We want to sell a robotic lawn mower from our own web shop: mid-priced, for people with an ordinary, slightly lumpy family garden who'd rather not mow. Reckon on 8,000 a year. It works inside a buried boundary wire and goes back to charge by itself. The charging station already exists: 29.4 V on two contacts 56 mm apart, which press upward 208 mm above the lawn at the mower's nose. The shop page is drafted too, so please hold to 25.9 V, 262 W of motor rating in all, an hour's mowing on a charge, and IP45, because people will hose it down.

It should cut at least 220 mm wide, at any height from 25 to 60 mm, which the owner sets without tools. It has to climb 20 degrees and keep all its wheels working on uneven ground. It will run into trees and furniture, so the nose must take a 200 N push, and each driven wheel 300 N from the ground. There will be children and pets about: it must pass EN 50636-2-107, and the blade must stand still within two seconds of a stop.

Everything goes out by courier, fully built, in one carton that one person can carry. Keep the mower under 16 kg and within 720 x 520 x 360 mm. Broken bits and dead-on-arrival returns would eat our margin, so nothing fragile should stick out, and it mustn't be able to start in the box. Owners should be able to change the blade and a wheel at home with a common hex key. Cost matters, but a cheap feel would bring returns as well.

**Design reasoning**

**What the garden asks of it**

At the 16 kg limit the mower weighs 157 N. On 20 degrees the slope pulls with 157 x sin 20 = 54 N. The wheel load of 300 N is nearly twice the whole weight, so it stands for a drop off a kerb. The 200 N at the nose may land on one end of it, so it also tries to twist the machine about its middle. Water jets, clippings and a spinning blade settle most of the rest.

**Keeping four wheels on lumpy ground**

Two driven wheels at the back steer by their difference in speed, and two casters carry the nose. On a rigid frame, one hollow lifts a wheel. If that is a driven one, the mower swings off course. A rocking front axle would cure this, but the blade would then tilt with the driven wheels, although it hangs nearer to the casters.

I split the machine into two bodies that roll against each other by 10 degrees each way. Over the casters' 346 mm track that takes up 346 x sin 10 = 60 mm. The joint is a stainless tube in two acetal bushes, 49 mm between centres. Its 24 mm bore is set by the cable plugs, which measure 20.4 mm across the corners. A 200 N push at the bumper's end, 177 mm off centre, gives 35 N m. The bushes then carry 35 / 0.049 = 714 N, or 3.4 MPa on 30 x 7 mm. Rubber buffers end the roll.

**Drive**

The wheels are 274 mm across. The slope needs 54 x 0.137 = 7.4 N m, so 3.7 N m a wheel. Each 71 W brushless gearmotor gives 12.3 N m rated, which leaves 8.6 N m for long grass and turning on the spot. At 39 rpm the mower does 0.56 m/s.

Grip is the tighter limit. With about three fifths of the weight on the driven wheels, the climb needs a friction of tan 20 / 0.6 = 0.61, hence two staggered rows of lugs. The 300 N acts 34 mm outside the gearmotor's seat and puts 10 N m into the tub's wall through four M5 screws.

**The blade and its height**

The 262 W leaves 120 W for the blade, which is 0.38 N m at 3,000 rpm. The blade circle is 250 mm. A shield of 272 mm surrounds it, with its edge 5 mm lower than the blade. The casters sweep to within 161 mm of the blade's axis, so a 300 mm blade with the same shield margin would leave them no clearance.

For the height I considered a motor on a swinging arm. It tilts the blade and needs a flexible seal. Instead the motor stands in a cup of 80 mm that slides straight up and down through a round sleeve, which a wiper and an O-ring can seal. An M10 spindle moves it by 45 mm, for cuts of 20 to 65 mm, and keeps it from turning, with a rod on the opposite side as a backup. The cup is die-cast aluminium, turned on its sliding face, and its floor passes the motor's heat into the blade's draught.

The price is 30 turns of the knob from end to end (45 / 1.5). The knob sits under a tower that two pairs of magnets hold on. The cup's cable loops over it up to 298 mm, and this sets the mower's 325 mm height.

**Meeting a tree**

A floating front cover would sense a knock from any side, but its seam would have to move and still keep out a jet. I use a separate rubber-faced bar on two 10 mm rods. They lie in slots 16.5 mm wide, so either end can give way alone. Behind each slot is a pocket that drains to the lawn and is closed to the inside, so no sliding seal is needed.

The bar travels 22 mm against two springs of 1 N/mm. They rise from 20 to about 65 N together and absorb 0.9 J. A 16 kg mower at full speed carries 2.5 J, which leaves 1.6 J to the rubber buffers. To stay within 200 N they would have to give at least 1,600 N mm / 200 N = 8 mm, but they are only 6 mm thick. Thicker, softer ones must be fitted before release, with more room behind the bar, which after its 22 mm can go only about 4 mm further before it meets the chassis.

**Feet, fingers and stopping**

Combs shield the front, the sides and the rear. Beside the front and rear ones, gaps of about 40 to 45 mm remain up to the caster forks and the driven wheels. The blade's tips stay 115 mm behind the front comb's face and about 145 mm ahead of the rear one. The red button opens the safety relay's coil circuit, and its second contact prevents a restart on release. When the relay drops, a resistor brakes the motors, and the controller then shorts the windings.

Magnets report the bumper's position and the casters' drop on lifting. Only a field of the right sign counts as safe, so a lost magnet stops the mower.

**Keeping the hose out**

Each cover laps over its base, and a tongue squeezes a foam ring from 3 to 2.2 mm. Where screws pass into a closed body, an O-ring, a gasket or a bonded washer seals them. Both switches are sealed types.

**Materials at 8,000 a year**

This volume pays for moulds. Covers are ASA for sunlight. Tub, chassis, guard and combs are glass-filled polypropylene, and wheel discs and caster halves are glass-filled nylon. Walls are mostly 2.5 to 4 mm, with draft and rounded inside corners. Caster forks are stamped from stainless strip, and the pivot, spindle and hubs are turned.

Gearmotors, blade motor, battery, switches, bearings and bushes are bought. The station's 29.4 V means seven cells in series at 4.2 V, which gives 25.9 V nominal.

**Cables, building and repair**

The blade motor's lead and the sensor cable pass through the hollow pivot. The joint's housing and the gearmotors go into the tub first. The front body is built separately with casters, bumper and cutter, then slid into the joint and held by a retaining ring. Battery and main board follow, then the covers, whose leads are long enough for a cover to stand beside its base. Blade and wheels go on last.

The blade is held by four M5 socket screws and each driven wheel by one M8. Each caster wheel runs on an M8 bolt whose nut is welded to the fork, as a loose nut would need a spanner too. A locking patch keeps the bolt from working out. The battery is less handy: eight screws and the rear cover come first.

**Check against the brief**

- Size: met, 649 x 465 x 325 mm over bumper, wheel screws and tower, within 720 x 520 x 360.
- Mass: 13.5 kg by estimate, under 16; to be weighed.
- Cut: met, 250 mm wide (220 asked) and 20 to 65 mm high (25 to 60 asked), without tools.
- Voltage and motor rating: met, 25.9 V and 2 x 71 + 120 = 262 W.
- One hour: to be tested. The pack holds 25.9 x 5 = 130 Wh, so the average draw must stay below 130 W.
- Uneven ground: met up to the 60 mm worked out above.
- 20 degrees: met for torque; grip on wet grass to be tested. Standing still there is missed: with no parking brake, a stopped mower creeps slowly downhill on its shorted windings. Before release, both gearmotors need a spring-applied brake for half as much again as the slope's 3.7 N m a wheel, since a mower that stands slantwise also swings its nose downhill. Only 7 mm is free between each gearmotor and the pivot's housing, so room for the brake has still to be found, and its price and current worked out.
- Wheel 300 N and nose 200 N: to be tested on moulded parts. A full-speed knock exceeds the 200 N until the bumper's buffers are changed.
- Blade stop: about 1.5 s by estimate, to be tested. If the controller has failed, or the key is turned off while mowing, the resistor alone would take about 4 s, which misses the target in those cases. A relay that parts the blade's windings from their transistors and then shorts them through its back contacts, without controller or key, must be added before release; the current at full speed has to be worked out, and the stop tested.
- EN 50636-2-107 and IP45: to be tested, the first above all at the gaps between combs and wheels. An obstacle 47 to 130 mm high passes under the bumper and meets the front comb, and a post at the mower's corner can miss the 354 mm bar, so motor current has to reveal both.
- Boundary wire: coils on the front sensor board pick up its field; to be tested.
- Charging station: contact height and spacing met, 207.7 mm for 208 and 56 mm for 56; docking to be tested.
- Courier: with the key out the pack gives no current, so it can't start. Its 130 Wh are over the 100 Wh limit for eased carriage of lithium batteries, so a courier who takes class 9 dangerous goods has to be found, and the pack's UN 38.3 test report obtained. Charging studs and keypad lie under brow and lid, but the tower and the combs' teeth stand out. Carton drops are to be tested, and the tower needs packing that holds it down.
- Home repair: met for blade, driven wheels and caster wheels, with hex keys alone.
- Cost: not costed.

The model still lacks three changes named above: the thicker bumper buffers with room to give, the gearmotors' spring-applied brakes and the relay that shorts the blade's windings.

design.py (build123d, millimetres) builds the pieces and their assembly, and ends with product, the parts list, where each made piece names the folder of its shop programs. Its other words: bodies: what moves as one, the first standing still; joins: how the copies of a body hold; joints: a tree, each at 0 in the pose drawn; after: joints that move first; holds_by: the pair that keeps a setting, or hand, or load; loose: taken away before the rest moves; lifted: off the floor for this move; stops: copies that meet at the end of a range; couples: gears, screws, belts and cables; followers: pushed along until they touch; rolls: how it runs on the floor; springs: their two ends; cables: drawn only; order: each copy with the way it comes from, and how far; show: about six seconds of the product at work; along: threaded on before the wire is fixed; yearly: how many are made in a year; spec: the ratings, loads, sizes and flows of such a product; drives: what moves each axis; tools: tool points with their payload. Part 1 of 4:

FILE: design.py
import functools
import math

from build123d import *


# Jointed robotic lawn mower. x runs across it, y backward from the drive axle, z up from the lawn.

# ---- Axes
AXLE_Z = 137  # also the radius over the tyre's lugs
WHEEL_X = 175  # inner face of a tyre
PIVOT_Z, ROLL = 149, 10  # body joint and its swing each way
BLADE_Y, BLADE_Z, BLADE_D, STROKE = -196, 65, 250, 45  # the blade stands at its highest cut
CASTER_X, CASTER_Y, CASTER_R, TRAIL, DROP = 173, -372, 53, 33, 10
BUMP = 22  # bumper travel up to its rubber buffers

# ---- Mouldings
WALL = 3
WALL_R, THIN_WALL_R, ROOT_R, TIGHT_R = 1.5, 1.2, 1, 0.8  # inside radii: between two walls, and at the roots of ribs and bosses
SHUT_OFF, LEAST_SHUT_OFF = 4, 3  # the lean of an edge along which a mould's halves shut on each other
BOSS_D, PILOT = 9, {2.9: 2.3, 3.5: 2.8, 4.2: 3.4, 4.8: 3.8}  # bosses for thread-forming screws
PILLAR_D, PILLAR_BORE = 14, 9.8  # hollow pillars for the cover screws
# Each cover's foot laps over a tongue on its base, which presses a foam gasket into the foot's rebate. Widths run inward from the cover's plan
RIM_OUT, RIM_IN, SEAM_GAP, TONGUE_W, TONGUE_H, TONGUE_LEAD = -1.5, 2.5, 0.5, 2.1, 4, 11
FOOT_T, FOOT_H, REBATE_H = 1.4, 7.5, 5.7  # the foot stands out as a slight bead
SCREW_SEAL, SCREW_SEAL_SEAT = (4.5, 1), (6.9, 0.75)  # O-ring round each screw that passes into a closed body, and its counterbore
E_CLIP, CLIP_PLAY = (8, 16, 1, 6.9), 0.05  # DIN 6799: groove, outside, thickness, mouth
GASKET_INSET, GASKET_W, GASKET_H = 0.1, 3.2, 3  # self-adhesive closed-cell foam, as it is before the tongue squeezes it to 2.2
BUSH_GRIP, SHAFT_PLAY = 0.15, 0.15  # the seat closes a plain bush's bore to its nominal size, and the play comes off the shaft


def both_sides(half):
    """A closed plan from the corners of its +x half."""
    return half + [(-x, y, r) for x, y, r in reversed(half) if x]


def box_plan(x0, x1, y0, y1, r=0):
    return [(x0, y0, r), (x1, y0, r), (x1, y1, r), (x0, y1, r)]


def pairs(*places):
    """Each place and its mirror image."""
    return [(side * x, y) for x, y in places for side in (1, -1)]


def ring_of(radius, count, start=0):
    return [(radius * math.cos(a := math.radians(start + 360 * k / count)), radius * math.sin(a)) for k in range(count)]


# ---- Rear tub
TUB_Z, TUB_RIM, TUB_WALL, TUB_DRAFT, REAR_SEAM = 100, 176, 3.5, 1.5, 180
TUB_X, TUB_FRONT, TUB_BACK = 142, -42, 114
TUB_PLAN = both_sides([(TUB_X, TUB_FRONT, 12), (TUB_X, TUB_BACK, 40)])
BACK_PILLARS = pairs((46, TUB_BACK))  # reached through flutes in the back wall
TUB_PILLARS = {264: pairs((136, -54)), 244: pairs((70, -50)), 230: pairs((137, 109)), 224: BACK_PILLARS}  # by the height of their tops
GRIP_X, GRIP_Y, GRIP_Z = 62, 137, 156  # the hand hold under the tail
REAR_COMB_Y, REAR_TEETH, REAR_GUSSET_T = 74, 8, 3.2  # keeps feet and hands from the blade
GEAR_D, GEAR_PAD, GEAR_BOLTS = 42, 158, ring_of(30, 4, 45)  # 42 mm planetary frame
GEAR_SEAL, GEAR_SEAL_SEAT, GEAR_SEAL_LEAD = (GEAR_D, 2.5), (GEAR_D + 4, 5.5), (2.2, 17)  # O-ring; its seat's bore and depth; the lead-in's length and angle (ISO 3601-2)
SEAT_Y, HOUSING_BOLTS = TUB_FRONT - 0.2, pairs((30, 11), (30, -11))
BOARD_Z, BOARD_Y, BOARD_SIZE, BOARD_T = 178, 5, (260, 78), 1.6
BOARD_POSTS = pairs((122, 38), (122, -28.5), (62, 38), (62, -28.5))
BATTERY, BATTERY_Y, BATTERY_Z = (136, 40, 68), 83, 107.5  # 7S2P pack of 18650 cells
BATTERY_LEAD = (-54, BATTERY_Y - 15.5)
STRAP_POSTS = pairs((82, BATTERY_Y))
TUB_POSTS = [(BOARD_POSTS, BOARD_Z, 2.9, 11.5), (STRAP_POSTS, BOARD_Z, 4.2, 13)]  # places, top, screw, diameter
STRAP_PLAN, STRAP_T, STRAP_HOLE = box_plan(-91, 91, -11, 11, 4), 2, 4.6
PAD_PLAN, PAD_T = box_plan(-40, 40, -10, 10, 3), 3.5  # foam, as it is before the strap squeezes it
VENT_AT, VENT_D = (108, 66), 7

# ---- Rear cover, keypad lid and stop button
REAR_PLAN = both_sides([(80, -62, 120), (120, -68, 120), (156, -68, 16), (156, 126, 20)])
REAR_DRAFT, REAR_EDGE, CROWN_R = 1.5, 11, 160
WELL_X, WELL_FRONT, WELL_Z = 87, -56, 262  # the well under the lid
PANEL_X, PANEL_BACK, SEAM = 42, 14, 0.8
LID_FRONT, LID_BACK, LID_Z, LID_WALL = -54, 92, 263.2, 2.5
HINGE_Y, HINGE_Z, HINGE_D, LID_OPEN = -48.5, 283.5, 5, 95.2
LID_LUG, LID_LUG_H = box_plan(PANEL_X - 2.8, PANEL_X + 1.2, HINGE_Y + 2.7, HINGE_Y + 6.1), 4  # stops the open lid
BUTTON_Y, BUTTON_D, BUTTON_FOOT, BUTTON_TOP, BUTTON_TILT, PUSH = -15, 42, 276, 301, 6, 3.5
LUG_W, LUG_H, LUG_D = 8, 3, 46  # the button hangs under the panel by two lugs
SWITCH_D, SWITCH_FLAT, SWITCH_L, BEZEL, SWITCH_SEAL = 16, 7.4, 32, (20, 2), (16, 1)  # sealed switches for a 16 mm panel hole
STOP_AT, KEY_AT, PLUNGER_D, PLUNGER_H, PLUNGER_TRAVEL, KEY_D, KEY_TURN = (0, BUTTON_Y), (70, 20), 12, 8, 4, 11, 90
BUTTON_SPRING_D, BUTTON_SEAT = 24, 12
PROBES, PROBE_Z, PROBE_WASHER = pairs((11, -47)), 287, (6, 3.2, 0.5)
PANEL_SCREWS, PANEL_PILLAR_Z = pairs((33, 5)), 278
KEYPAD_Z, KEYPAD_PLAN, KEYPAD_SCREWS = 250.6, box_plan(-56, 56, -53, 74, 3), pairs((50, 68), (50, 24))
KEYS, LAMPS = [(x, 56) for x in range(-36, 37, 18)], [(x, 38) for x in range(-36, 37, 18)]
FOIL_PLAN, FOIL_T, KEY_HOLE = box_plan(-55, 55, 26, 72, 6), 0.2, 13

# ---- Drive wheel; heights run outward from the tyre's inner face
TYRE_W, TREAD_R, LUGS = 34, 131, 22
BEAD_R, BEAD_Z, BEAD_T = 88, 16.5, 6
DISC_R, DISC_T, DOME_R, HUB_TOP, HUB_D, DISC_BEAD = 112, 3.5, 87, 51, 29, 1.2
RIM_SCREWS = ring_of(98, 8, 9)
HEX_AF, HEX_PLAY, HEX_TOP = 17, 0.1, 47.6  # wheel seat: hexagon with an M8 inner thread
METAL_HUB_D, METAL_HUB_Z, WHEEL_WASHER = 24, (2, 48.6), (21, 8.4, 4)  # the screw clamps this hub between the shaft's shoulder and a DIN 7349 washer

# ---- Body joint
PIVOT_D, PIVOT_BORE, COLLAR_D = 30, 24, 35  # the bore lets the cables' plugs through
FLANGE_Y, FLANGE_T, FLANGE_BOLTS = -72, 4, pairs((30, 9), (30, -9))
NOSE_Y, HOUSING_END, HOUSING_D, BUSH_D, BUSH_L, BUSH_FLANGE = -38, 18, 41, 34, 7, 2
END_PLAY = 0.3
HOUSING_PLAN = both_sides([(0, -29, 22), (37, -16.5, 6), (37, 16.5, 6), (0, 29, 22)])
HOUSING_GASKET_T, HOUSING_GASKET_SET, LIMITER_D = 1, 0.8, 7  # collars round the screws limit the squeeze
THRUST_T, CLIP_T, CLIP_GROOVE = 1.5, 1.5, 28.6  # DIN 471 30
CLIP_Y = HOUSING_END + BUSH_FLANGE + THRUST_T + END_PLAY
PIVOT_START, PIVOT_END = FLANGE_Y - 7, CLIP_Y + 5
JOINT_SEAL, SEAL_CUP_D, SEAL_CUP_Y = (42, COLLAR_D, 4), 46, -45.5  # a lip seal in the housing's nose runs on the pivot's collar
BUFFER_X, BUFFER_D, BUFFER_BORE, BUFFER_L = 46, 13.5, 7.5, 16
BUFFER_PIN, BUFFER_PIN_HOLE, PLUG_WELD = 8, 8.1, 1
BUFFER_PIN_L = FLANGE_T - PLUG_WELD + BUFFER_L
GUSSET_X = 41  # ribs that take the joint's bending moment into both bodies

# ---- Front chassis
FLOOR_Z, FLOOR_T, FRONT_SEAM, CHASSIS_WALL = 130, 3.5, 177, 4
NECK_X, FRONT_BACK = 91, -74
FLANK = [(150, -428.5, 500), (230, -408, 38), (230, -321, 42), (NECK_X, -321, 75)]
FRONT_PLAN = both_sides([(0, -454.5, 520), *FLANK, (NECK_X, FRONT_BACK, 16)])
LOBE_SCREWS, LOBE_PILLAR_Z = pairs((218, -368)), 186
NECK_SCREWS, PILLAR_Z = pairs((76, -93)), 206
NOSE_SCREWS, WAIST_SCREWS = pairs((56, -428)), pairs((98, -308), (77, -212))
HIDDEN_SCREWS = NOSE_SCREWS + WAIST_SCREWS
OPEN_BOSSES, PILOT_L = [(LOBE_SCREWS, LOBE_PILLAR_Z), (NECK_SCREWS, PILLAR_Z)], 20
GUARD_SCREWS, COMB_SCREWS = pairs((70, -140), (70, -255), (45, -338)), [(0, -425), (0, -380), *pairs((36.5, -424), (73, -420))]
SENSOR_Z, SENSOR_Y, SENSOR_SIZE = 166, -388, (321, 52)
SENSOR_POSTS = pairs((118, -369), (108, -407), (36, -369), (36, -407))
NUT_SEAT_Y = -77.6
CROSS_RIB = both_sides([(0, -347.2, 100), (168, -368.2, 0), (168, -365.8, 0), (0, -344.8, 102.4)])  # from one caster's head to the other

# ---- Front cover and tower
BROW_PLAN, BROW_X, BROW_ROOT_Z = [(0, -474, 300), (55, -468, 20), (76, -441.3, 22)], 76, 201
BROW_Z, DECK_Z, DECK_BEND, DECK_R, DECK_EDGE = 210, 237, -200, 2400, 4
SPINE_PLAN = both_sides([(0, -423, 120), (62, -414, 36), (62, -84, 14)])
SPINE_Z, SPINE_BEND, SPINE_R, SPINE_EDGE = 264, -255, 600, 5
BADGE_PLAN, BADGE_H = both_sides([(0, -396, 70), (43, -382, 6), (32, -324, 8), (0, -310, 30)]), 3
BADGE_RIM, BADGE_RECESS = 5, 1
TOWER_PLAN, TOWER_Z, TOWER_DRAFT, TOWER_WALL, TOWER_BLEND = both_sides([(54, -267, 52), (54, -90, 30)]), 325, 2.7, 2.5, 2
GATE_RELIEF, GATE_RELIEF_DEPTH = box_plan(-6, 6, -93.5, -85, 1), 0.8  # a pocket under the tower's rim clears what is left of its gate
TURRET_Y, TURRET_D, TURRET_Z = -212, 92, 312  # room for the blade motor's cable loop
CAP_MAGNETS = pairs((22, TURRET_Y))
CONTACTS, CONTACT_Z = pairs((28, -458)), 212  # charging studs under the brow
LUG_T, LUG_L, WIRE_HOLE, WIRE_SEAL = 0.8, 15, 4, (4.6, 2, 5)  # their ring terminals, and the seals of their wires

# ---- Cutter
CUP_D, CUP_Z, CUP_H, CUP_FLOOR, ARM_H, ARM_T = 80, 90, 154, 4, 20, 3.5
CUP_BORE, CUP_HEAD_D, CUP_SPIGOT, CUP_DRAFT = 76.4, 82.8, 12, 0.8  # the lathe holds the casting by the spigot over its arms
SHIELD_SCREWS, SHIELD_BOSS = ring_of(34, 4), (8.4, 9)
SHIELD_R, SHIELD_DROP, SHIELD_HOLE, SHIELD_FLAT, SHIELD_TOP = 136, 5, 52, 44, 99  # the shield goes up and down with the blade, and its edge stands SHIELD_DROP under it
SHIELD_GAPS, SHIELD_PITCH = 7, 17  # they let the grass in at the front
SPINDLE_OFF, ROD_OFF, SPINDLE_PITCH = 68, -54, 1.5
SPINDLE_Y, ROD_Y = BLADE_Y + SPINDLE_OFF, BLADE_Y + ROD_OFF
ROD_D, ROD_L, ROD_HOLE, ROD_EYE, ROD_BOSS_Z = 8, 120, 7.95, 9, 154
SLEEVE_Z, RETAINER_H, RETAINER_SCREWS = 173, 4, ring_of(51, 4, 45)
CUP_SEAL_SEAT, CUP_SEAL_DEPTH = CUP_D + 4.8, 3.7  # in the top of the sleeve
WIPER, WIPER_Z, SLEEVE_RIBS = (90, CUP_D, 7), 105, 8  # under the floor the sleeve goes on as ribs, down to a wiper ring
CABLE_D, CABLE_X, P_CLIP_REACH, P_CLIP_Z = 6.5, 60, 10.5, 176  # clips hold both cables that pass the cutter
P_CLIPS = pairs((CABLE_X + P_CLIP_REACH, -172))
CHASSIS_POSTS = [([(x, BLADE_Y + y) for x, y in RETAINER_SCREWS], SLEEVE_Z, 3.5, 9.6), (SENSOR_POSTS, SENSOR_Z, 2.9, 8.6), (P_CLIPS, P_CLIP_Z, 3.5, 9.6)]  # places, top, screw, diameter
NUT_Z, STOP_NUT_H, MOTOR_SEAL = CUP_Z + CUP_H - ARM_H, 5, (58, 2)
STEP_Z, COLLAR_TOP, KNOB_Z, KNOB_H, KNOB_D, SPINDLE_TOP = 143, 250, 273, 24, 48, 291
WAVE_SPRING, WAVE_GAP = (14, 10.2, 0.2, 1.8, 4, 3.5), 1.6  # outside, inside, strip, height, turns, waves a turn; it presses the spindle down into its step bearing, and closes solid while the cutter is lowered
MOTOR_D, MOTOR_L, MOTOR_SPIGOT, MOTOR_BOLTS, SHAFT_D, SHAFT_L, SHAFT_FLAT = 63, 80, 30, ring_of(25, 4, 45), 10, 24, 4.5
BLADE_T, BLADE_BOLTS, BLADE_BORE, BEVEL = 1.5, ring_of(18, 4, 45), 20, 20
HUB_FLANGE_D, HUB_FLANGE_T, HUB_NECK_D, HUB_H, SET_SCREW_Z = 48, 9.5, 26, 24.5, 17

# ---- Guard and front comb
GUARD_Z, GUARD_FRONT_X, GUARD_FRONT_Z = 49, 199, 108
GUARD_PLAN = both_sides([(74, -362, 100), (130, -312, 40), (170, -288, 10), (225, -290, 16), (230, -220, 400), (225, -151, 6), (160, -141, 6), (143, -103, 100), (104, -60, 30), (42, -60, 40), (0, -49.5, 142)])
GUARD_TOP = [(0, 176, 0), (100, 176, 20), (148, 171.5, 6), (155, 150, 8), (168, 142, 30), (260, 130, 0)]  # radius, height, blend
GRILLE_R, GRILLE_PITCH, GRILLE_ARC, GRILLE_W = (141, 155.5), 3.6, (-36, 44), 4.6
RING_SLOTS, RING_SLOT_W, LOUVRES, LOUVRE_PITCH, LOUVRE_W, WING_EDGE = [101 + 4.4 * k for k in range(9)], 2.6, 15, 6.8, 2.4, 3
ARCHES, ARCH_W, ARCH_Z = (-254, -218, -182), 27, 77
COMB_Y, COMB_R, COMB_X, COMB_Z, COMB_PITCH, TOOTH_W = -436, 560, 108, 47, 36.5, 9.5
COMB_FLANK = (78, 96)  # heights between which its sides flare out
COMB_FLANGE, COMB_FLANGE_T = both_sides([(110, -450, 0), (110, -404, 0), (70, -370, 0)]), 4
COMB_GUSSET, COMB_SEAM = (11, 26, 55), (1.2, 0.6)  # a gusset's depth at the tip of its tooth, at its root and at the flange

# ---- Bumper
BUMPER_X, BUMPER_Z, BUMPER_NOSE, BUMPER_DEPTH, BUMPER_R, BUMPER_EDGE, SKIN = 177, (130, 186), -512, 34, 1100, 8, 2.5
ARM_X, ARM_END, ARM_RIBS, FIN_X, FIN_NOSE = 174, -455, (139, 154, 169), 181.5, -464
HOOD_X, HOOD_Y, HOOD_Z, HOOD_RIBS, HOOD_RIB_PITCH = 44, -480, (141, 178.5), 15, 5
# The bar floats: its two rods lie in flat slots, so that either end can give way alone. Behind each slot is a pocket that is open to the lawn and closed to the inside
GUIDE_X, GUIDE_Z, GUIDE_D, GUIDE_HOLE, GUIDE_BOSS, GUIDE_SLOT = 140, 153, 10, 9.95, 16.4, (16.5, 10.4)
GUIDE_LAND, GUIDE_PLAY = 5, 0.3  # a land at each slot's inner end keeps the bar in the middle; as it yaws, its rods draw away from both
GUIDE_NOSE, GUIDE_BACK, SPRING_SEATS, BUMPER_SPRING_D = -450, -424.5, (-488, -438), 28
POCKET_PLAN, POCKET_Z, POCKET_WALL = box_plan(GUIDE_X - 13, GUIDE_X + 13, -440, -385, 2), 161.5, 2.5
BUMP_BUFFER, BUMP_MAGNET = (18, 9.5, 6), (6, 6)
SEAT_RIB_T = 3.2  # the bar's ribs that the springs bear on
GUIDE_START, GUIDE_END, BOSS_END = -495.5, -412, GUIDE_NOSE - BUMP - BUMP_BUFFER[2]

# ---- Caster; the fork's sizes run from the swivel axis at its top face
FORK_Z, FORK_W, FORK_T, FORK_R, FORK_STRIP, AXLE_HOLE = 123, 72, 3, 15, 36, 8.4
FORK_AXLE = (TRAIL, CASTER_R - FORK_Z)
FENDER_H, FENDER_FRONT, FENDER_BACK, TAB_L, TAB_R = 12, -38, 75, 17, 4
STEM_D, STEM_COLLAR, STEM_TOP, STEM_BOSS_Z, STEM_BUSH_D = 10, 18, 190, 166, 14
LIFT_MAGNET, STEM_CAP, STEM_CAP_Z = (6, 10), (20.5, 36, 1.5), 156  # the cap closes the stem's bore from inside: bore, depth, wall
STEM_CLIP_Z = STEM_BOSS_Z + BUSH_FLANGE + DROP
ROLLER_W, ROLLER_RIM, ROLLER_RIB, ROLLER_HUB, ROLLER_SCREWS = 46, 41, 5, 27, ring_of(31, 4)
BEARING, BEARING_GRIP, TYRE_STRETCH = (8, 22, 7), 0.2, 1.1  # 608-2RS

ALONG_X, FORWARD = Plane.YZ, Plane.XZ  # heights on FORWARD are -y
BACKWARD = Plane(origin=(0, 0, 0), x_dir=(-1, 0, 0), z_dir=(0, 1, 0))


# ---- Sketches and drafted features
def moved_in(corners, inset):
    """The corners of a plan whose sides have moved in by inset, with their radii."""
    points = [Vector(c[0], c[1]) for c in corners]
    sense = math.copysign(1, sum(a.cross(b).Z for a, b in zip(points, points[1:] + points[:1])))
    out = []
    for k, corner in enumerate(corners):
        a, b = (points[k] - points[k - 1]).normalized(), (points[(k + 1) % len(points)] - points[k]).normalized()
        point = points[k] + Vector(-a.Y - b.Y, a.X + b.X) * (sense * inset / (1 + a.dot(b)))
        radius = corner[2] if len(corner) > 2 else 0
        out.append((point.X, point.Y, radius and max(radius - inset * sense * math.copysign(1, a.cross(b).Z), 0.3)))
    return out


def outline(corners, inset=0.0):
    """A face from corners (x, y, radius)."""
    corners = moved_in(corners, inset)
    points, turns = [Vector(x, y) for x, y, _ in corners], []
    for k, (_, _, radius) in enumerate(corners):
        here = points[k]
        a, b = (points[k - 1] - here).normalized(), (points[(k + 1) % len(points)] - here).normalized()
        half = math.radians(a.get_angle(b)) / 2
        reach = radius / math.tan(half)
        turns.append((here + a * reach, here + (a + b).normalized() * (radius / math.sin(half) - radius), here + b * reach) if radius else (here,))
    edges = []
    for turn, following in zip(turns, turns[1:] + turns[:1]):
        edges += [Edge.make_three_point_arc(*turn)] if len(turn) == 3 else []
        edges.append(Edge.make_line(turn[-1], following[0]))
    return Face(Wire(edges))


def lean(height, draft):
    return abs(height) * math.tan(math.radians(draft))


def prism(corners, z0, z1, draft=0.5, inset=0.0, plane=Plane.XY):
    """A drafted extrusion: the plan lies at z0, and its sides lean in toward z1."""
    ends = [(z0, inset), (z1, inset + lean(z1 - z0, draft))]
    return Solid.make_loft([plane.offset(z) * outline(corners, d).outer_wire() for z, d in ends], ruled=True)


def peg(at, d, z0, z1, draft=0.5, plane=Plane.XY):
    """A round boss or hole of diameter d at z0, narrowing toward z1."""
    base = Plane(origin=plane.from_local_coords((*at, z0)), x_dir=plane.x_dir, z_dir=plane.z_dir * math.copysign(1, z1 - z0))
    if not draft:
        return Solid.make_cylinder(d / 2, abs(z1 - z0), base)
    return Solid.make_cone(d / 2, d / 2 - lean(z1 - z0, draft), abs(z1 - z0), base)


def turned(profile, inset=0.0):
    """A profile of corners (radius, height, blend) revolved about z."""
    return Solid.revolve(Plane.XZ * outline(profile, inset), 360, Axis.Z)


def rib(a, b, z0, z1, thickness=2.4):
    """A drafted rib from a to b, as thick as given at z0."""
    a, b = Vector(*a), Vector(*b)
    side = (b - a).normalized().cross(Vector(0, 0, thickness / 2))
    return prism([(p.X, p.Y) for p in (a + side, b + side, b - side, a - side)], z0, z1)


def hexagon(across_flats, start=0):
    return ring_of(across_flats / math.sqrt(3), 6, start)


def flipped(shapes):
    """The shapes and their mirror images across the mower."""
    return [*shapes, *(shape.mirror(Plane.YZ) for shape in shapes)]


def one(shape):
    return shape.solids()[0]


def top_rounded(solid, radius):
    """Rounds the edges where a body's top meets its walls."""
    tops = [face for face in solid.faces() if face.normal_at().Z > 0.4]
    rim = [edge for face in tops for edge in face.edges() if sum(edge in other.edges() for other in tops) == 1]
    return one(solid.fillet(radius, rim)) if radius > 0.2 else solid


def inside_corners(shape, x=(0, 700), y=(-700, 700), z=(-700, 700), sense=1):
    """The sharp inside corners that lie within these spans; x counts to both sides."""
    sides, corners = {}, []
    for face in shape.faces():
        for edge in face.edges():
            sides.setdefault(edge, []).append(face)
    for edge, faces in sides.items():
        if len(faces) == 2 and all(low - 0.01 < v < high + 0.01 for p in (edge @ 0, edge @ 0.5, edge @ 1) for v, (low, high) in ((abs(p.X), x), (p.Y, y), (p.Z, z))):
            a, b = (face.normal_at(edge @ 0.5) for face in faces)
            corners += [edge] * (sense * a.cross(edge % 0.5).dot(b) > 0.5)
    return corners


def room_rounded(room, radius, open_to=(0, 0, -1)):
    """Rounds the edges of a hollow, except those round its mouth."""
    mouth = max(room.faces(), key=lambda face: face.normal_at().dot(Vector(open_to))).edges()
    return one(room.fillet(radius, [edge for edge in inside_corners(room, sense=-1) if edge not in mouth]))


def post_pilots(places, top, screw, _):
    return [peg(at, PILOT[screw], top, top - 4 * screw) for at in places]


def post_hollows(places, top, screw, d, floor):
    """The cores that hollow a set of posts from below, up to the floor of their pilot holes."""
    return [peg(at, d - 4.6, floor, top - 4 * screw - 2.5) for at in places]


def bush_seats(at, d, z0, z1, draft=0.0):
    """A press seat with a lead-in at each end of a drafted bore."""
    seats = [peg(at, d - BUSH_GRIP + lean(BUSH_L, draft), z, z + way * BUSH_L, draft).fuse(peg(at, d + 0.6, z, z + way * 0.6, 35)) for z, way in ((z0, 1), (z1, -1))]
    return [*seats, peg(at, d - 0.6, z1 - BUSH_L, z0 + BUSH_L, 0.7)]


def pillar_bores(places, floor, top):
    return [peg(at, PILLAR_BORE, floor, top - WALL).fuse(peg(at, 4.6, top - WALL - 1, top, 0)) for at in places]


def seal_seats(places, top):
    return [peg(at, SCREW_SEAL_SEAT[0], top, top - SCREW_SEAL_SEAT[1], 0) for at in places]


def tongue(plan, seam):
    """It stands on a base's rim; its outer face is the lead-in for the cover's foot."""
    foot, top = seam - SEAM_GAP, seam - SEAM_GAP + TONGUE_H
    return prism(plan, foot, top, TONGUE_LEAD, RIM_IN - TONGUE_W) - prism(plan, foot, top, -1, RIM_IN)


def cover_foot(plan, seam):
    return prism(plan, seam, seam + FOOT_H, 1, -FOOT_T).fuse(prism(plan, seam + FOOT_H, seam + FOOT_H + 9, 16, lean(FOOT_H, 1) - FOOT_T))


def rebate(plan, seam):
    return prism(plan, seam, seam + REBATE_H, 1)


def stadium(at, width, height):
    return box_plan(at[0] - width / 2, at[0] + width / 2, at[1] - height / 2, at[1] + height / 2, height / 2 - 0.3)


def cross(at, reach, thickness=2.2):
    """The plans of two crossed ribs."""
    return [box_plan(at[0] - a, at[0] + a, at[1] - b, at[1] + b) for a, b in ((reach, thickness / 2), (thickness / 2, reach))]


def arch(middle, foot):
    """The gap between two teeth of a comb."""
    return [(middle - ARCH_W / 2 - 0.3, foot - 1, 0), (middle + ARCH_W / 2 + 0.3, foot - 1, 0), (middle + ARCH_W / 2 - 1, ARCH_Z, ARCH_W / 2 - 1.5), (middle - ARCH_W / 2 + 1, ARCH_Z, ARCH_W / 2 - 1.5)]


def gusset(x, corners, top, foot, thickness=3.4):
    """A drafted rib along the mower's length, cut to corners (y, z)."""
    ys = [corner[0] for corner in corners]
    return one(rib((x, min(ys) - 1), (x, max(ys) + 1), top, foot, thickness) & prism(corners, x - 5, x + 5, 0, 0, ALONG_X))


# ---- Rear body
@functools.cache
def tub_body(inset):
    body = prism(TUB_PLAN, TUB_RIM, TUB_Z + inset, TUB_DRAFT, inset)
    return one(body.fillet(8 - inset, body.edges().group_by(Axis.Z)[0]))


def tub_side_holes():
    """Gearbox opening, O-ring seat with its lead-in, and insert holes in the +x wall."""
    (bore, depth), (length, angle) = GEAR_SEAL_SEAT, GEAR_SEAL_LEAD
    mouth = bore / 2 + lean(length, angle)
    seat = turned([(0, -depth, 0), (bore / 2, -depth, 0.3), (bore / 2, -length, 2), (mouth, 0, 0), (0, 0, 0)])
    return [peg((0, AXLE_Z), GEAR_D + 1, GEAR_PAD, TUB_X - 8, 0.5, ALONG_X), Plane(origin=(GEAR_PAD, 0, AXLE_Z), x_dir=(0, 1, 0), z_dir=(1, 0, 0)) * seat,
            *(peg((y, AXLE_Z + z), 6, GEAR_PAD, TUB_X - 1, 0, ALONG_X) for y, z in GEAR_BOLTS)]


def tub_front_holes():
    return [peg((0, PIVOT_Z), SEAL_CUP_D + 0.6, -SEAT_Y + 1, -TUB_FRONT - 8, 0.5, FORWARD), *(peg((x, PIVOT_Z + z), 5.4, -SEAT_Y, -TUB_FRONT - 8, 0, FORWARD) for x, z in HOUSING_BOLTS)]


def tub_cores():
    """What is hollowed from below."""
    return [*(bore for top, places in TUB_PILLARS.items() for bore in pillar_bores(places, TUB_RIM - TUB_WALL, top)),
            *(peg(at, PILLAR_BORE, TUB_RIM - TUB_WALL, TUB_Z - 1, -0.5) for at in BACK_PILLARS), *(hollow for posts in TUB_POSTS for hollow in post_hollows(*posts, TUB_Z)), peg(VENT_AT, VENT_D, TUB_Z, TUB_Z + TUB_WALL, 0)]


def rear_comb():
    """A row of teeth under the tub, each with a gusset on its front."""
    teeth, y = [(k - (REAR_TEETH - 1) / 2) * COMB_PITCH for k in range(REAR_TEETH)], REAR_COMB_Y
    wall = rib((teeth[0] - REAR_GUSSET_T / 2, y), (teeth[-1] + REAR_GUSSET_T / 2, y), TUB_Z + 1, COMB_Z, TUB_WALL)
    wall -= [prism(arch(x + COMB_PITCH / 2, COMB_Z), -y - 5, 5 - y, 0, 0, FORWARD) for x in teeth[:-1]]
    return [wall, *(gusset(x, [(y, TUB_Z + 1), (y - 32, TUB_Z + 1), (y - 8, COMB_Z), (y, COMB_Z)], TUB_Z + 1, COMB_Z, REAR_GUSSET_T) for x in teeth)]


def hand_hold():
    """A roof behind the tub with a lip for the fingers."""
    top, plan = REAR_SEAM - SEAM_GAP, both_sides([(GRIP_X, TUB_BACK - TUB_WALL - 1, 0), (GRIP_X, GRIP_Y, 10)])
    fingers = prism(plan, GRIP_Z, top - TUB_WALL, 1, TUB_WALL) - prism(REAR_PLAN, top, TUB_RIM - TUB_WALL, 1, RIM_OUT)
    return prism(plan, top, GRIP_Z, 1) - fingers


def make_tub():
    floor, shelf, rim, (length, width, _) = TUB_Z + TUB_WALL, TUB_RIM - TUB_WALL, REAR_SEAM - SEAM_GAP, BATTERY
    stop_z = PIVOT_Z - BUFFER_X * math.sin(math.radians(ROLL)) - BUFFER_D / 2
    with BuildPart() as tub:
        add(tub_body(0))
        add(prism(REAR_PLAN, rim, shelf, 1, RIM_OUT))
        fillet(inside_corners(tub.part), WALL_R)
        add([hand_hold(), *rear_comb()])
        fillet(inside_corners(tub.part, z=(COMB_Z, TUB_Z + 1)), WALL_R)
        add(prism(REAR_PLAN, rim, TUB_RIM, 1, RIM_IN), mode=Mode.SUBTRACT)
        fillet(inside_corners(tub.part, y=(TUB_BACK + 1, GRIP_Y)) + inside_corners(tub.part, z=(TUB_RIM, TUB_RIM)), ROOT_R)
        add(tongue(REAR_PLAN, REAR_SEAM))
        # gearmotor seats
        seat = [peg((0, AXLE_Z), GEAR_D + 9, TUB_X - 5, GEAR_PAD, 0.5, ALONG_X), *(peg((y, AXLE_Z + z), 12.5, TUB_X - 5, GEAR_PAD, 0.5, ALONG_X) for y, z in GEAR_BOLTS)]
        add(flipped(seat))
        # the roll stops with their gussets, and seats for the pivot housing's screws
        stop = [(BUFFER_X - 8, stop_z), (BUFFER_X - 8, stop_z - 3.5), (BUFFER_X - 1.7, stop_z - 3.5), (BUFFER_X - 1.7, stop_z - 16),
                (BUFFER_X + 1.7, stop_z - 16), (BUFFER_X + 1.7, stop_z - 3.5), (BUFFER_X + 8, stop_z - 3.5), (BUFFER_X + 8, stop_z)]
        add(flipped([prism(stop, -TUB_FRONT - 3, -TUB_FRONT + 15, 0.5, -0.1, FORWARD)]))
        fillet(inside_corners(tub.part, y=(FLANGE_Y, REAR_COMB_Y), z=(floor, shelf)), ROOT_R)
        add([peg((x, PIVOT_Z + z), 11, -TUB_FRONT - 3, -SEAT_Y, 5, FORWARD) for x, z in HOUSING_BOLTS])
        add(tub_body(TUB_WALL), mode=Mode.SUBTRACT)
        add([tub_body(1) & peg(at, PILLAR_D + 2 * ROOT_R + 0.4, TUB_RIM, TUB_Z, -0.5) for at in BACK_PILLARS])
        add([peg(at, PILLAR_D, TUB_RIM, top) for top, places in TUB_PILLARS.items() for at in places])
        add([peg(at, d, floor, top) for places, top, _, d in TUB_POSTS for at in places])
        add(flipped([one(tub_body(1.5) & rib((GUSSET_X, TUB_FRONT), (GUSSET_X, -GEAR_D / 2 - 2), floor, shelf - 2, 3.2))]))
        fillet(inside_corners(tub.part, z=(TUB_RIM, TUB_RIM)) + inside_corners(tub.part, x=(GUSSET_X - 3, TUB_X - 10), y=(TUB_FRONT + 2, TUB_BACK - 20), z=(floor, shelf)), ROOT_R)
        # battery pocket: a low wall round bearer ribs
        pocket = box_plan(-length / 2, length / 2, BATTERY_Y - width / 2, BATTERY_Y + width / 2, 3)
        add(prism(pocket, floor, floor + 24, 0.5, -2.8) - prism(pocket, floor + 24, floor, 0.5, -0.5))
        fillet(inside_corners(tub.part, x=(0, length / 2 + 4), y=(BATTERY_Y - width, TUB_BACK), z=(floor, floor + 24)), ROOT_R)
        add([rib((x, BATTERY_Y + width / 2 + 1.5), (x, y - PILLAR_BORE / 2 - 2), floor, floor + 23, 9) for x, y in BACK_PILLARS])
        add([rib((x, BATTERY_Y - width / 2 - 1), (x, BATTERY_Y + width / 2 + 1), floor, BATTERY_Z) for x in (-50, 0, 50)])
        add([rib((x, TUB_FRONT + 7.5), (x, BATTERY_Y - width / 2 - 1), floor, floor + 8) for x in (-GUSSET_X, 0, GUSSET_X)])
        add([seat for top, places in TUB_PILLARS.items() for seat in seal_seats(places, top)], mode=Mode.SUBTRACT)
        add(flipped(tub_side_holes()) + tub_front_holes() + tub_cores() + [pilot for posts in TUB_POSTS for pilot in post_pilots(*posts)], mode=Mode.SUBTRACT)
    return tub.part


def crown(radius):
    """The cylinder about the axle that the rear cover, the lid and the stop panel follow."""
    return peg((0, AXLE_Z), 2 * radius, -200, 200, 0, ALONG_X).rotate(Axis((0, 0, AXLE_Z), (1, 0, 0)), -90)


@functools.cache
def rear_shape(inset):
    """What the rear cover, the lid and the stop panel fill together."""
    return top_rounded(one(prism(REAR_PLAN, REAR_SEAM, 310, REAR_DRAFT, inset) & crown(CROWN_R - inset)), REAR_EDGE - inset)


@functools.cache
def rear_body(inset):
    well = prism(box_plan(-WELL_X, WELL_X, WELL_FRONT - 20 * bool(inset), 140, 1), WELL_Z - inset, 310, -1, -inset)
    return one(rear_shape(inset) - well)


def switch_section(d, z0, z1):
    """A switch's threaded bush, or its hole: a flat keeps it from turning."""
    return one(peg((0, 0), d, z0, z1, 0) - prism(box_plan(SWITCH_FLAT + (d - SWITCH_D) / 2, d, -d, d), z0, z1, 0))


def rear_cover_holes():
    return [*(peg(at, KEY_HOLE, WELL_Z, WELL_Z - WALL, 0) for at in KEYS), *(peg(at, 3.5, WELL_Z, WELL_Z - WALL, 0) for at in LAMPS),
            *(peg(at, 7.2, WELL_Z - WALL, PANEL_PILLAR_Z - WALL).fuse(peg(at, 3.9, PANEL_PILLAR_Z, WELL_Z, 0)) for at in PANEL_SCREWS),
            *(peg(at, 3.4, WELL_Z, KEYPAD_Z + BOARD_T, 0) for at in PROBES), *(Pos(at) * switch_section(SWITCH_D + 0.2, WELL_Z, WELL_Z - WALL) for at in (STOP_AT, KEY_AT)),
            *(peg(at, SWITCH_SEAL[0] + 2.4, WELL_Z, WELL_Z - SCREW_SEAL_SEAT[1], 0) for at in (STOP_AT, KEY_AT))]


def make_rear_cover():
    ceiling, board_top = WELL_Z - WALL, KEYPAD_Z + BOARD_T
    with BuildPart() as cover:
        add(rear_body(0))
        fillet(inside_corners(cover.part, z=(WELL_Z, WELL_Z)), WALL_R)
        add(cover_foot(REAR_PLAN, REAR_SEAM))
        add([room_rounded(rear_body(WALL), WALL_R), rebate(REAR_PLAN, REAR_SEAM)], mode=Mode.SUBTRACT)
        # the seams of lid and panel run on over the front edge
        add(flipped([prism(box_plan(x - 0.5, x + 0.5, WELL_FRONT - 8, WELL_FRONT + 1), HINGE_Z - 3, 300, -1) for x in (PANEL_X + SEAM / 2, WELL_X - SEAM / 2)]), mode=Mode.SUBTRACT)
        add([rear_body(WALL / 2) & peg(at, BOSS_D - 0.6, top, 300, -0.5) for top, places in TUB_PILLARS.items() for at in places])
        add([peg(at, 7, ceiling, board_top) for at in KEYPAD_SCREWS + PROBES] + [peg(at, 11.5, WELL_Z, PANEL_PILLAR_Z) for at in PANEL_SCREWS])
        fillet(inside_corners(cover.part, x=(0, WELL_X - 10), y=(0, LID_BACK - 10), z=(ceiling, WELL_Z)), ROOT_R)
        # cradles under the lid's trunnions, and four ribs that centre the button's spring and take a blow on the button off its switch
        add(flipped([rib((PANEL_X - 8, HINGE_Y - 0.4), (PANEL_X, HINGE_Y - 0.4), WELL_Z, HINGE_Z - HINGE_D / 2 - 0.1, 3.4)]))
        add([Pos(STOP_AT) * rib(a, b, WELL_Z, BUTTON_FOOT - PUSH, 2) for a, b in zip(ring_of(BUTTON_SPRING_D / 2 + 0.3, 4, 45), ring_of(BUTTON_D / 2, 4, 45))])
        add([rear_body(WALL) & peg(at, PILOT[4.2], top, 300) for top, places in TUB_PILLARS.items() for at in places], mode=Mode.SUBTRACT)
        add([peg(at, PILOT[2.9], board_top, ceiling + 1.7, 0) for at in KEYPAD_SCREWS] + rear_cover_holes(), mode=Mode.SUBTRACT)
        add(seal_seats(PANEL_SCREWS, PANEL_PILLAR_Z) + seal_seats(PROBES, WELL_Z), mode=Mode.SUBTRACT)
    return cover.part


def make_gasket(plan):
    with BuildPart() as gasket:
        extrude(outline(plan, GASKET_INSET), GASKET_H, (0, 0, 1))
        extrude(outline(plan, GASKET_INSET + GASKET_W), GASKET_H, (0, 0, 1), mode=Mode.SUBTRACT)
    return gasket.part


def make_rear_gasket():
    return make_gasket(REAR_PLAN)


def make_front_gasket():
    return make_gasket(FRONT_PLAN)


@functools.cache
def lid_body(inset):
    notch, edge, corner = PANEL_X + SEAM, WELL_X - SEAM, max(3, inset + 2)
    plan = both_sides([(notch, PANEL_BACK + SEAM, 6), (notch, LID_FRONT, corner), (edge, LID_FRONT, corner), (edge, LID_BACK, 8)])
    return one(prism(plan, LID_Z, 310, 0.5, inset) & rear_shape(inset))


def under_trunnions():
    """The room under the lid's trunnions, which widens downward."""
    return flipped([prism(box_plan(PANEL_X - 7, PANEL_X + 1.5, HINGE_Y - HINGE_D / 2, HINGE_Y + HINGE_D / 2), HINGE_Z, LID_Z - 1, -LEAST_SHUT_OFF)])


def make_lid():
    with BuildPart() as lid:
        add(lid_body(0))
        add(flipped([peg((HINGE_Y, HINGE_Z), HINGE_D, PANEL_X + 2, PANEL_X - 6.5, 0, ALONG_X), one(prism(LID_LUG, LID_Z, LID_Z + LID_LUG_H) - under_trunnions())]))
        add(room_rounded(lid_body(LID_WALL), THIN_WALL_R), mode=Mode.SUBTRACT)
        # feet that it shuts on, leaving a gap for rain to run out
        add([peg((x, LID_BACK - LID_WALL / 2), 2.2, LID_Z, WELL_Z) for x in (-60, 60)])
    return lid.part


@functools.cache
def panel_body(inset):
    return one(prism(box_plan(-PANEL_X, PANEL_X, WELL_FRONT + 0.4, PANEL_BACK, 5), WELL_Z, 310, 0.5, inset) & rear_shape(inset))


def trunnion_slots():
    """In the panel's sides: a slot for the lid's trunnion, and a window in which its lug swings up to the panel's roof."""
    half = HINGE_D / 2 + 0.2
    foot, top = half + lean(HINGE_Z - WELL_Z + 1, LEAST_SHUT_OFF), half - lean(half, LEAST_SHUT_OFF)
    slot = [(HINGE_Y - foot, WELL_Z - 1, 0), (HINGE_Y + foot, WELL_Z - 1, 0), (HINGE_Y + top, HINGE_Z + half, half - 0.1), (HINGE_Y - top, HINGE_Z + half, half - 0.1)]
    window = [(HINGE_Y + y, HINGE_Z + z) for y, z in ((1, -22.5), (23.8, -22.5), (21.9, 12), (15.3, 12), (14.4, -4.5), (9.5, -12.5), (1, -15.5))]
    slot, window = (prism(plan, PANEL_X - 4.5, PANEL_X + 3, 0, 0, ALONG_X) for plan in (slot, window))
    return flipped([slot, one(window & crown(CROWN_R - LID_WALL))])


def panel_relief():
    """The panel's front wall ends above the radius in the well's corner."""
    back = HINGE_Y - HINGE_D / 2 - 0.3
    return prism([(back - 40, WELL_Z - 1), (back + 0.1, WELL_Z - 1), (back - 0.1, WELL_Z + 1), (back - 40, WELL_Z + 1)], -2 * PANEL_X, 2 * PANEL_X, 0, 0, ALONG_X)


def panel_holes():
    return [peg((0, BUTTON_Y), BUTTON_D + 0.9, 300, BUTTON_FOOT + LUG_H), *(peg(at, 3.8, PROBE_Z, WELL_Z).fuse(peg(at, 6.4, 295, PROBE_Z)) for at in PROBES)]


def make_stop_panel():
    with BuildPart() as panel:
        add(panel_body(0))
        add(room_rounded(panel_body(LID_WALL), THIN_WALL_R), mode=Mode.SUBTRACT)
        add(panel_body(1) & peg((0, BUTTON_Y), BUTTON_D + 4.8, BUTTON_FOOT - 1, 300, -1))
        add([panel_body(1) & peg(at, d, foot, 300, -0.5) for places, d, foot in ((PROBES, 8.4, WELL_Z), (PANEL_SCREWS, 8.2, PANEL_PILLAR_Z)) for at in places])
        fillet(inside_corners(panel.part, y=(BUTTON_Y - BUTTON_D / 2 - 4, PANEL_BACK)), TIGHT_R)
        # the sleeve's mouth, with the notches in which the button's lugs run
        add(peg((0, BUTTON_Y), BUTTON_D + 0.9, BUTTON_FOOT + LUG_H, BUTTON_FOOT - 1, -1), mode=Mode.SUBTRACT)
        add(prism(box_plan(-26, 26, BUTTON_Y - LUG_W / 2 - 0.4, BUTTON_Y + LUG_W / 2 + 0.4), BUTTON_FOOT - 1, BUTTON_FOOT + LUG_H), mode=Mode.SUBTRACT)
        add([*panel_holes(), *trunnion_slots(), panel_relief(), *(peg(at, PILOT[3.5], PANEL_PILLAR_Z, PANEL_PILLAR_Z + 16) for at in PANEL_SCREWS)], mode=Mode.SUBTRACT)
    return panel.part


@functools.cache
def button_body(inset):
    """About the button's axis, from its foot."""
    height = BUTTON_TOP - BUTTON_FOOT
    face = Plane(origin=(0, 0, height - inset), z_dir=(0, -math.sin(math.radians(BUTTON_TILT)), math.cos(math.radians(BUTTON_TILT))))
    return top_rounded(one(peg((0, 0), BUTTON_D - 2 * inset, 0, height + 10).split(face, Keep.BOTTOM)), 3 - inset)


def make_stop_button():
    tip, reach = WELL_Z + PLUNGER_H - BUTTON_FOOT, BUTTON_SPRING_D / 2
    room = button_body(1) + peg((0, 0), PLUNGER_D, 0, tip, 0)  # the narrowest cross stands out below the button's foot
    with BuildPart() as button:
        add(button_body(0))
        add(prism(box_plan(-LUG_D / 2, LUG_D / 2, -LUG_W / 2, LUG_W / 2, 1), 0, LUG_H))
        add(button_body(2.2), mode=Mode.SUBTRACT)
        # a cross that bears on the switch's plunger, a wider one that guides the spring, and the widest, which the spring bears on
        add([room & prism(plan, 30, foot) for half, foot in ((reach + 1, BUTTON_SEAT), (reach - 1.5, BUTTON_SEAT - 5), (PLUNGER_D / 2 - 1, tip)) for plan in cross((0, 0), half, 1.8)])
        fillet(inside_corners(button.part, z=(BUTTON_SEAT + 1, 30)) + inside_corners(button.part, x=(0, 2), y=(-2, 2)), TIGHT_R)
    return button.part


def make_keypad_foil():
    with BuildPart() as foil:
        extrude(outline(FOIL_PLAN), FOIL_T)
    return foil.part


def make_battery_strap():
    with BuildPart() as strap:
        extrude(outline(STRAP_PLAN), STRAP_T)
        with Locations(*[(x, 0, STRAP_T) for x, _ in STRAP_POSTS]):
            Hole(STRAP_HOLE / 2)
    return strap.part


def make_battery_pad():
    with BuildPart() as pad:
        extrude(outline(PAD_PLAN), PAD_T)
    return pad.part


# ---- Drive wheel, built about its axle (z outward)
def tread_pockets(outer, reach=1):
    """The gaps between one side's lugs; the two rows are staggered."""
    edge, way = (TYRE_W, -1) if outer else (0, 1)
    gap = [(-15, edge - way, 0), (15, edge - way, 0), (7, edge + 19 * way, 8), (-7, edge + 19 * way, 8)]
    pocket = prism(gap, TREAD_R, AXLE_Z + reach, -12, 0, ALONG_X)
    return [pocket.rotate(Axis.Z, 360 / LUGS * (k + 0.5 * outer) + 2) for k in range(LUGS)]


def make_tyre():
    top = BEAD_Z + BEAD_T
    section = [(BEAD_R, BEAD_Z, 0), (DISC_R + 7, BEAD_Z, 3), (TREAD_R - 9, 0, 2), (AXLE_Z, 0, 1.5), (AXLE_Z, TYRE_W - 2, 1.5), (TREAD_R - 1, TYRE_W, 4),
               (DISC_R + 9, TYRE_W - 1, 4), (DISC_R + 1.5, top, 1), (BEAD_R, top, 0)]
    with BuildPart() as tyre:
        add(turned(section))
        add(tread_pockets(True) + tread_pockets(False) + [peg(at, BOSS_D, top, BEAD_Z, 0) for at in RIM_SCREWS], mode=Mode.SUBTRACT)
    return tyre.part


DISC_FACE = BEAD_Z + BEAD_T + DISC_T
DISC_TOP = [(DISC_R - 0.2, DISC_FACE + DISC_BEAD, 2), (DISC_R - 3.5, DISC_FACE + DISC_BEAD, 1.5), (DISC_R - 5.5, DISC_FACE, 1.5), (DOME_R + 1.5, DISC_FACE, 1), (DOME_R - 1, DISC_FACE + 3.5, 2),
            (21, 42, 2), (20, 46, 2), (14.5, 46, 1), (14, HUB_TOP, 2)]
DISC_UNDER = [(HUB_D / 2 + 0.4, 42.5, 0), (17.4, 42.5, 0), (18.5, 39, 0), (DOME_R - 3.5, DISC_FACE + 0.3, 1), (DOME_R - 0.5, DISC_FACE - DISC_T, 1)]


def metal_hub_profile():
    """Knurled outside, with a lead-in for the shaft."""
    (foot, top), r, bore = METAL_HUB_Z, METAL_HUB_D / 2, HEX_AF / 2
    return [(bore, foot + 1.5), (bore + 1.5, foot), (r, foot), (r, top), (bore, top)]


def make_wheel_hub():
    with BuildPart() as hub:
        add(turned(metal_hub_profile()))
        add(prism(hexagon(HEX_AF + HEX_PLAY), *METAL_HUB_Z, 0), mode=Mode.SUBTRACT)
    return hub.part


def make_wheel_disc():
    (foot, top), hub, recess = METAL_HUB_Z, METAL_HUB_D / 2, WHEEL_WASHER[0] / 2 + 0.3
    with BuildPart() as disc:
        add(turned([(hub, foot + 1, 0), (HUB_D / 2, foot + 1, 0), *DISC_UNDER, (DISC_R, DISC_FACE - DISC_T, 0), *DISC_TOP, (recess + 0.1, HUB_TOP, 0), (recess, top, 0), (hub, top, 0)]))
        web = turned([(13, 11), (17, 11), (DOME_R - 6, DISC_FACE - 2), (DOME_R - 6, DISC_FACE + 2), (20, 40.5), (18, 43.5), (13, 43.5)])
        add([web & rib((0, 0), end, 45, 10, 2.6) for end in RIM_SCREWS])
        add([peg(at, 3.9, DISC_FACE - DISC_T, DISC_FACE, 0) for at in RIM_SCREWS], mode=Mode.SUBTRACT)
    return disc.part


def inner_rim_section():
    hole, rim = HUB_D / 2 + 0.3, DISC_R + 3
    return [(hole, 3, 0), (24, 3, 5), (DOME_R - 3, BEAD_Z - 3, 5), (rim - 3, BEAD_Z - 3, 1), (rim - 2.8, 5, 0), (rim, 5, 0), (rim - 0.2, BEAD_Z, 3), (DOME_R - 3.3, BEAD_Z, 5), (23.7, 6, 5), (hole + 0.05, 6, 0)]


def make_inner_rim():
    top = BEAD_Z + BEAD_T
    with BuildPart() as rim:
        add(turned(inner_rim_section()))
        add([peg(at, BOSS_D, BEAD_Z, top) for at in RIM_SCREWS] + [peg(at, 8, BEAD_Z - 3, 6) for at in RIM_SCREWS])
        add([peg(at, PILOT[3.5], top, 8) for at in RIM_SCREWS], mode=Mode.SUBTRACT)
    return rim.part


# ---- Body joint, built about its axis (z backward, y up)
def housing_face():
    """The housing's flange leans with the tub's front wall."""
    wall = TUB_FRONT + TUB_WALL + lean(TUB_RIM - PIVOT_Z, TUB_DRAFT)
    return Plane(origin=(0, 0, wall), x_dir=(1, 0, 0), z_dir=(0, math.sin(math.radians(TUB_DRAFT)), math.cos(math.radians(TUB_DRAFT))))

def make_pivot_housing():
    face = housing_face()
    wall = face.origin.Z
    with BuildPart() as housing:
        add(prism(HOUSING_PLAN, wall - 2, wall + 4.8, 1))
        add([peg(at, 11, wall - 2, wall + 18.5) for at in HOUSING_BOLTS])
        add([rib((x * 0.6, y * 0.6), (x * 0.9, y * 0.9), wall, wall + 14) for x, y in HOUSING_BOLTS])
        split(bisect_by=face.offset(HOUSING_GASKET_SET), keep=Keep.TOP)
        add([peg(at, LIMITER_D, wall + 2, wall - 2) for at in HOUSING_BOLTS])
        split(bisect_by=face, keep=Keep.TOP)
        add([peg((0, 0), SEAL_CUP_D, wall + 2, SEAL_CUP_Y, 0.7), peg((0, 0), HOUSING_D + 0.8, wall + 2, HOUSING_END, 0.7)])
        # the lip seal's seat with its lead-in, and behind it room for the bush's flange
        seat = JOINT_SEAL[0] - BUSH_GRIP
        add([peg((0, 0), seat, SEAL_CUP_Y, SEAL_CUP_Y + JOINT_SEAL[2] + 0.5, 0), peg((0, 0), seat + 0.8, SEAL_CUP_Y, SEAL_CUP_Y + 0.6, 35), peg((0, 0), seat - 1.2, SEAL_CUP_Y, NOSE_Y)], mode=Mode.SUBTRACT)
        add(bush_seats((0, 0), BUSH_D, NOSE_Y, HOUSING_END, 0.6) + [peg(at, PILOT[4.8], wall - 2, wall + 16) for at in HOUSING_BOLTS], mode=Mode.SUBTRACT)
    return housing.part


HOUSING_GASKET_PLAN = moved_in(HOUSING_PLAN, -1.5)
HOUSING_GASKET_HOLES = [(0, 0, SEAL_CUP_D + 0.4), *((x, y, LIMITER_D + 0.2) for x, y in HOUSING_BOLTS)]


def make_housing_gasket():
    with BuildPart() as gasket:
        extrude(outline(HOUSING_GASKET_PLAN), HOUSING_GASKET_T)
        for x, y, d in HOUSING_GASKET_HOLES:
            with Locations((x, y, HOUSING_GASKET_T)):
                Hole(d / 2)
    return gasket.part


def pivot_profile():
    """Outside of the pivot tube from front to back: radius, y."""
    spigot, r, collar, groove = PIVOT_D / 2, (PIVOT_D - SHAFT_PLAY) / 2, COLLAR_D / 2, CLIP_GROOVE / 2
    start, end = FLANGE_Y + FLANGE_T, NOSE_Y - BUSH_FLANGE
    return [(spigot - 1, PIVOT_START), (spigot, PIVOT_START + 1), (spigot, start), (collar, start), (collar, end - 1), (collar - 0.5, end), (r, end), (r, CLIP_Y), (groove, CLIP_Y),
            (groove, CLIP_Y + CLIP_T + 0.1), (r, CLIP_Y + CLIP_T + 0.1), (r, PIVOT_END - 1), (r - 1, PIVOT_END)]


def make_pivot_tube():
    bore = PIVOT_BORE / 2
    with BuildPart() as tube:
        add(turned([(bore, PIVOT_START + 1), (bore + 1, PIVOT_START), *pivot_profile(), (bore + 1, PIVOT_END), (bore, PIVOT_END - 1)]))
    return tube.part


FLANGE_PLAN = both_sides([(0, -22, 30), (37, -18, 5), (BUFFER_X + 11, -11, 6), (BUFFER_X + 11, 11, 6), (37, 18, 5), (0, 22, 30)])


def make_pivot_flange():
    with BuildPart() as flange:
        extrude(outline(FLANGE_PLAN), FLANGE_T)
        with Locations((0, 0, FLANGE_T)):
            Hole(PIVOT_D / 2 + 0.1)
        with Locations(*[(x, y, FLANGE_T) for x, y in FLANGE_BOLTS]):
            Hole(2.75)
        with Locations(*[(x, 0, FLANGE_T) for x in (BUFFER_X, -BUFFER_X)]):
            Hole(BUFFER_PIN_HOLE / 2)
    return flange.part


def make_tube(d, bore, length):
    with BuildPart() as tube:
        with BuildSketch():
            Circle(d / 2)
            Circle(bore / 2, mode=Mode.SUBTRACT)
        extrude(amount=length)
    return tube.part


def make_buffer_pin():
    with BuildPart() as pin:
        Cylinder(BUFFER_PIN / 2, BUFFER_PIN_L, align=(Align.CENTER, Align.CENTER, Align.MIN))
    return pin.part


def make_roll_buffer():
    return make_tube(BUFFER_D, BUFFER_BORE, BUFFER_L)


# ---- Front body
@functools.cache
def chassis_body(inset):
    body = prism(FRONT_PLAN, FRONT_SEAM - SEAM_GAP, FLOOR_Z + inset * FLOOR_T / CHASSIS_WALL, 1, inset + RIM_OUT)
    return one(body.fillet(WALL_R if inset else 2.5, body.edges().group_by(Axis.Z)[0]))


def chassis_front_holes():
    """The slots of the bumper's rods, each with a lead-in and a land."""
    plan, x = stadium((GUIDE_X, GUIDE_Z), *GUIDE_SLOT), GUIDE_X - GUIDE_D / 2 - GUIDE_PLAY
    slot = prism(plan, -GUIDE_BACK - 0.5, -GUIDE_NOSE, -0.5, 0, FORWARD).fuse(prism(plan, -GUIDE_NOSE, -GUIDE_NOSE - 1, 35, -0.8, FORWARD))
    land = prism([(x, GUIDE_BACK + 1), (x - 4, GUIDE_BACK + 1), (x - 4, GUIDE_NOSE + 2), (x - 0.06, GUIDE_BACK - GUIDE_LAND)], GUIDE_Z - GUIDE_D, GUIDE_Z + GUIDE_D, 0)
    return flipped([one(slot - land)])


def chassis_rear_holes():
    return [peg((0, PIVOT_Z), PIVOT_D + 0.3, FLANGE_Y, NUT_SEAT_Y - 2, 0, BACKWARD), peg((0, PIVOT_Z), PIVOT_D + 3.2, FLANGE_Y, FLANGE_Y - 2.7, 0, BACKWARD),
            *(peg((x, PIVOT_Z + z), 5.5, FLANGE_Y, NUT_SEAT_Y - 2, 0, BACKWARD) for x, z in FLANGE_BOLTS)]


def rod_pockets(wall=0):
    """The front wall of each has a flat pad for the clip."""
    room = prism(POCKET_PLAN, POCKET_Z + wall, FLOOR_Z, -0.5, -wall) & prism(FRONT_PLAN, FLOOR_Z, POCKET_Z + wall, 0.5, CHASSIS_WALL + RIM_OUT + 0.3 - wall)
    pad = prism(box_plan(GUIDE_X - 8, GUIDE_X + 20, GUIDE_Z - 8.5, POCKET_Z + 20, 7), wall - GUIDE_BACK, -GUIDE_NOSE, 0, wall, FORWARD)
    room = one(room - pad)
    return flipped([room if wall else one(room.fillet(ROOT_R, inside_corners(room, z=(FLOOR_Z + 1, POCKET_Z), sense=-1)))])


def chassis_cores():
    """What is hollowed from below."""
    return [*pillar_bores(NECK_SCREWS + HIDDEN_SCREWS, FLOOR_Z, PILLAR_Z), *(peg(at, 5.6, FLOOR_Z, LOBE_PILLAR_Z) for at in LOBE_SCREWS),
            *(peg(at, PILOT[4.2], FLOOR_Z, FLOOR_Z + 16) for at in GUARD_SCREWS + COMB_SCREWS), *(hollow for posts in CHASSIS_POSTS for hollow in post_hollows(*posts, FLOOR_Z)),
            *(seat for at in pairs((CASTER_X, CASTER_Y)) for seat in bush_seats(at, STEM_BUSH_D, FLOOR_Z, STEM_BOSS_Z)), *rod_pockets()]


def hood():
    """It reaches into the bumper's bar, and has fine ribs on top."""
    (low, high), root = HOOD_Z, 440
    section = both_sides([(HOOD_X, low, 2), (HOOD_X, high - 6, 2), (HOOD_X - 4, high, 2)])
    ribs = [box_plan(x - 1.2, x + 1.2, high - 2, high + 1) for x in ((k - (HOOD_RIBS - 1) / 2) * HOOD_RIB_PITCH for k in range(HOOD_RIBS))]
    shell = prism(section, root, -HOOD_Y, 1, 0, FORWARD) + [prism(plan, root, -HOOD_Y, 1, 0, FORWARD) for plan in ribs]
    hollow = prism([(x, z, WALL + WALL_R + 0.7) for x, z, _ in section], -HOOD_Y, root, 1, WALL, FORWARD) - prism(FRONT_PLAN, low, high, 0, RIM_OUT - 0.1)
    return shell - room_rounded(one(hollow), ROOT_R, (0, -1, 0)) - prism(FRONT_PLAN, FRONT_SEAM - SEAM_GAP, high + 2, -0.5, RIM_OUT - 0.7)


def fins():
    """Three curved ribs on a web, which carry the line of the bumper's arm on into the +x lobe."""
    plan = [(FIN_X - 1, FIN_NOSE, 0), (FIN_X + 5, FIN_NOSE, 2), (FIN_X + 9, -432, 50), (FIN_X + 24, -414, 0), (FIN_X + 24, -411, 0), (FIN_X - 1, -417, 0)]
    web, tip, half = FIN_X + 3.4, FIN_X + 26, 1.9
    section = [(FIN_X, ARM_RIBS[0] - half), *[p for z in ARM_RIBS for p in ((web, z - half), (tip, z - half), (tip, z + half), (web, z + half))][1:-1], (FIN_X, ARM_RIBS[-1] + half)]
    return one(prism(section, 410, -FIN_NOSE, 0.5, 0, FORWARD) & prism(plan, FLOOR_Z, FRONT_SEAM, 0))


def sleeve_foot():
    """The wiper's seat under the floor, with the ribs that guide the cup, and the rib that the melt enters by."""
    bore, seat_top = WIPER[0] - BUSH_GRIP, WIPER_Z + WIPER[2]
    tube = peg((0, 0), bore + 2 * WALL + 0.4, FLOOR_Z, WIPER_Z) + peg((0, -bore / 2 - WALL), 6.6, FLOOR_Z, WIPER_Z)
    tube -= [peg((0, 0), bore, WIPER_Z, seat_top, 0), peg((0, 0), bore + 1, WIPER_Z, WIPER_Z + 0.7, 40), peg((0, 0), bore - 0.4, seat_top, FLOOR_Z)]
    ribs = [rib(a, b, FLOOR_Z, seat_top, 3) for a, b in zip(ring_of(CUP_D / 2 + 0.15, SLEEVE_RIBS, 22.5), ring_of(bore / 2 + 1, SLEEVE_RIBS, 22.5))]
    return Pos(0, BLADE_Y) * (tube + ribs)
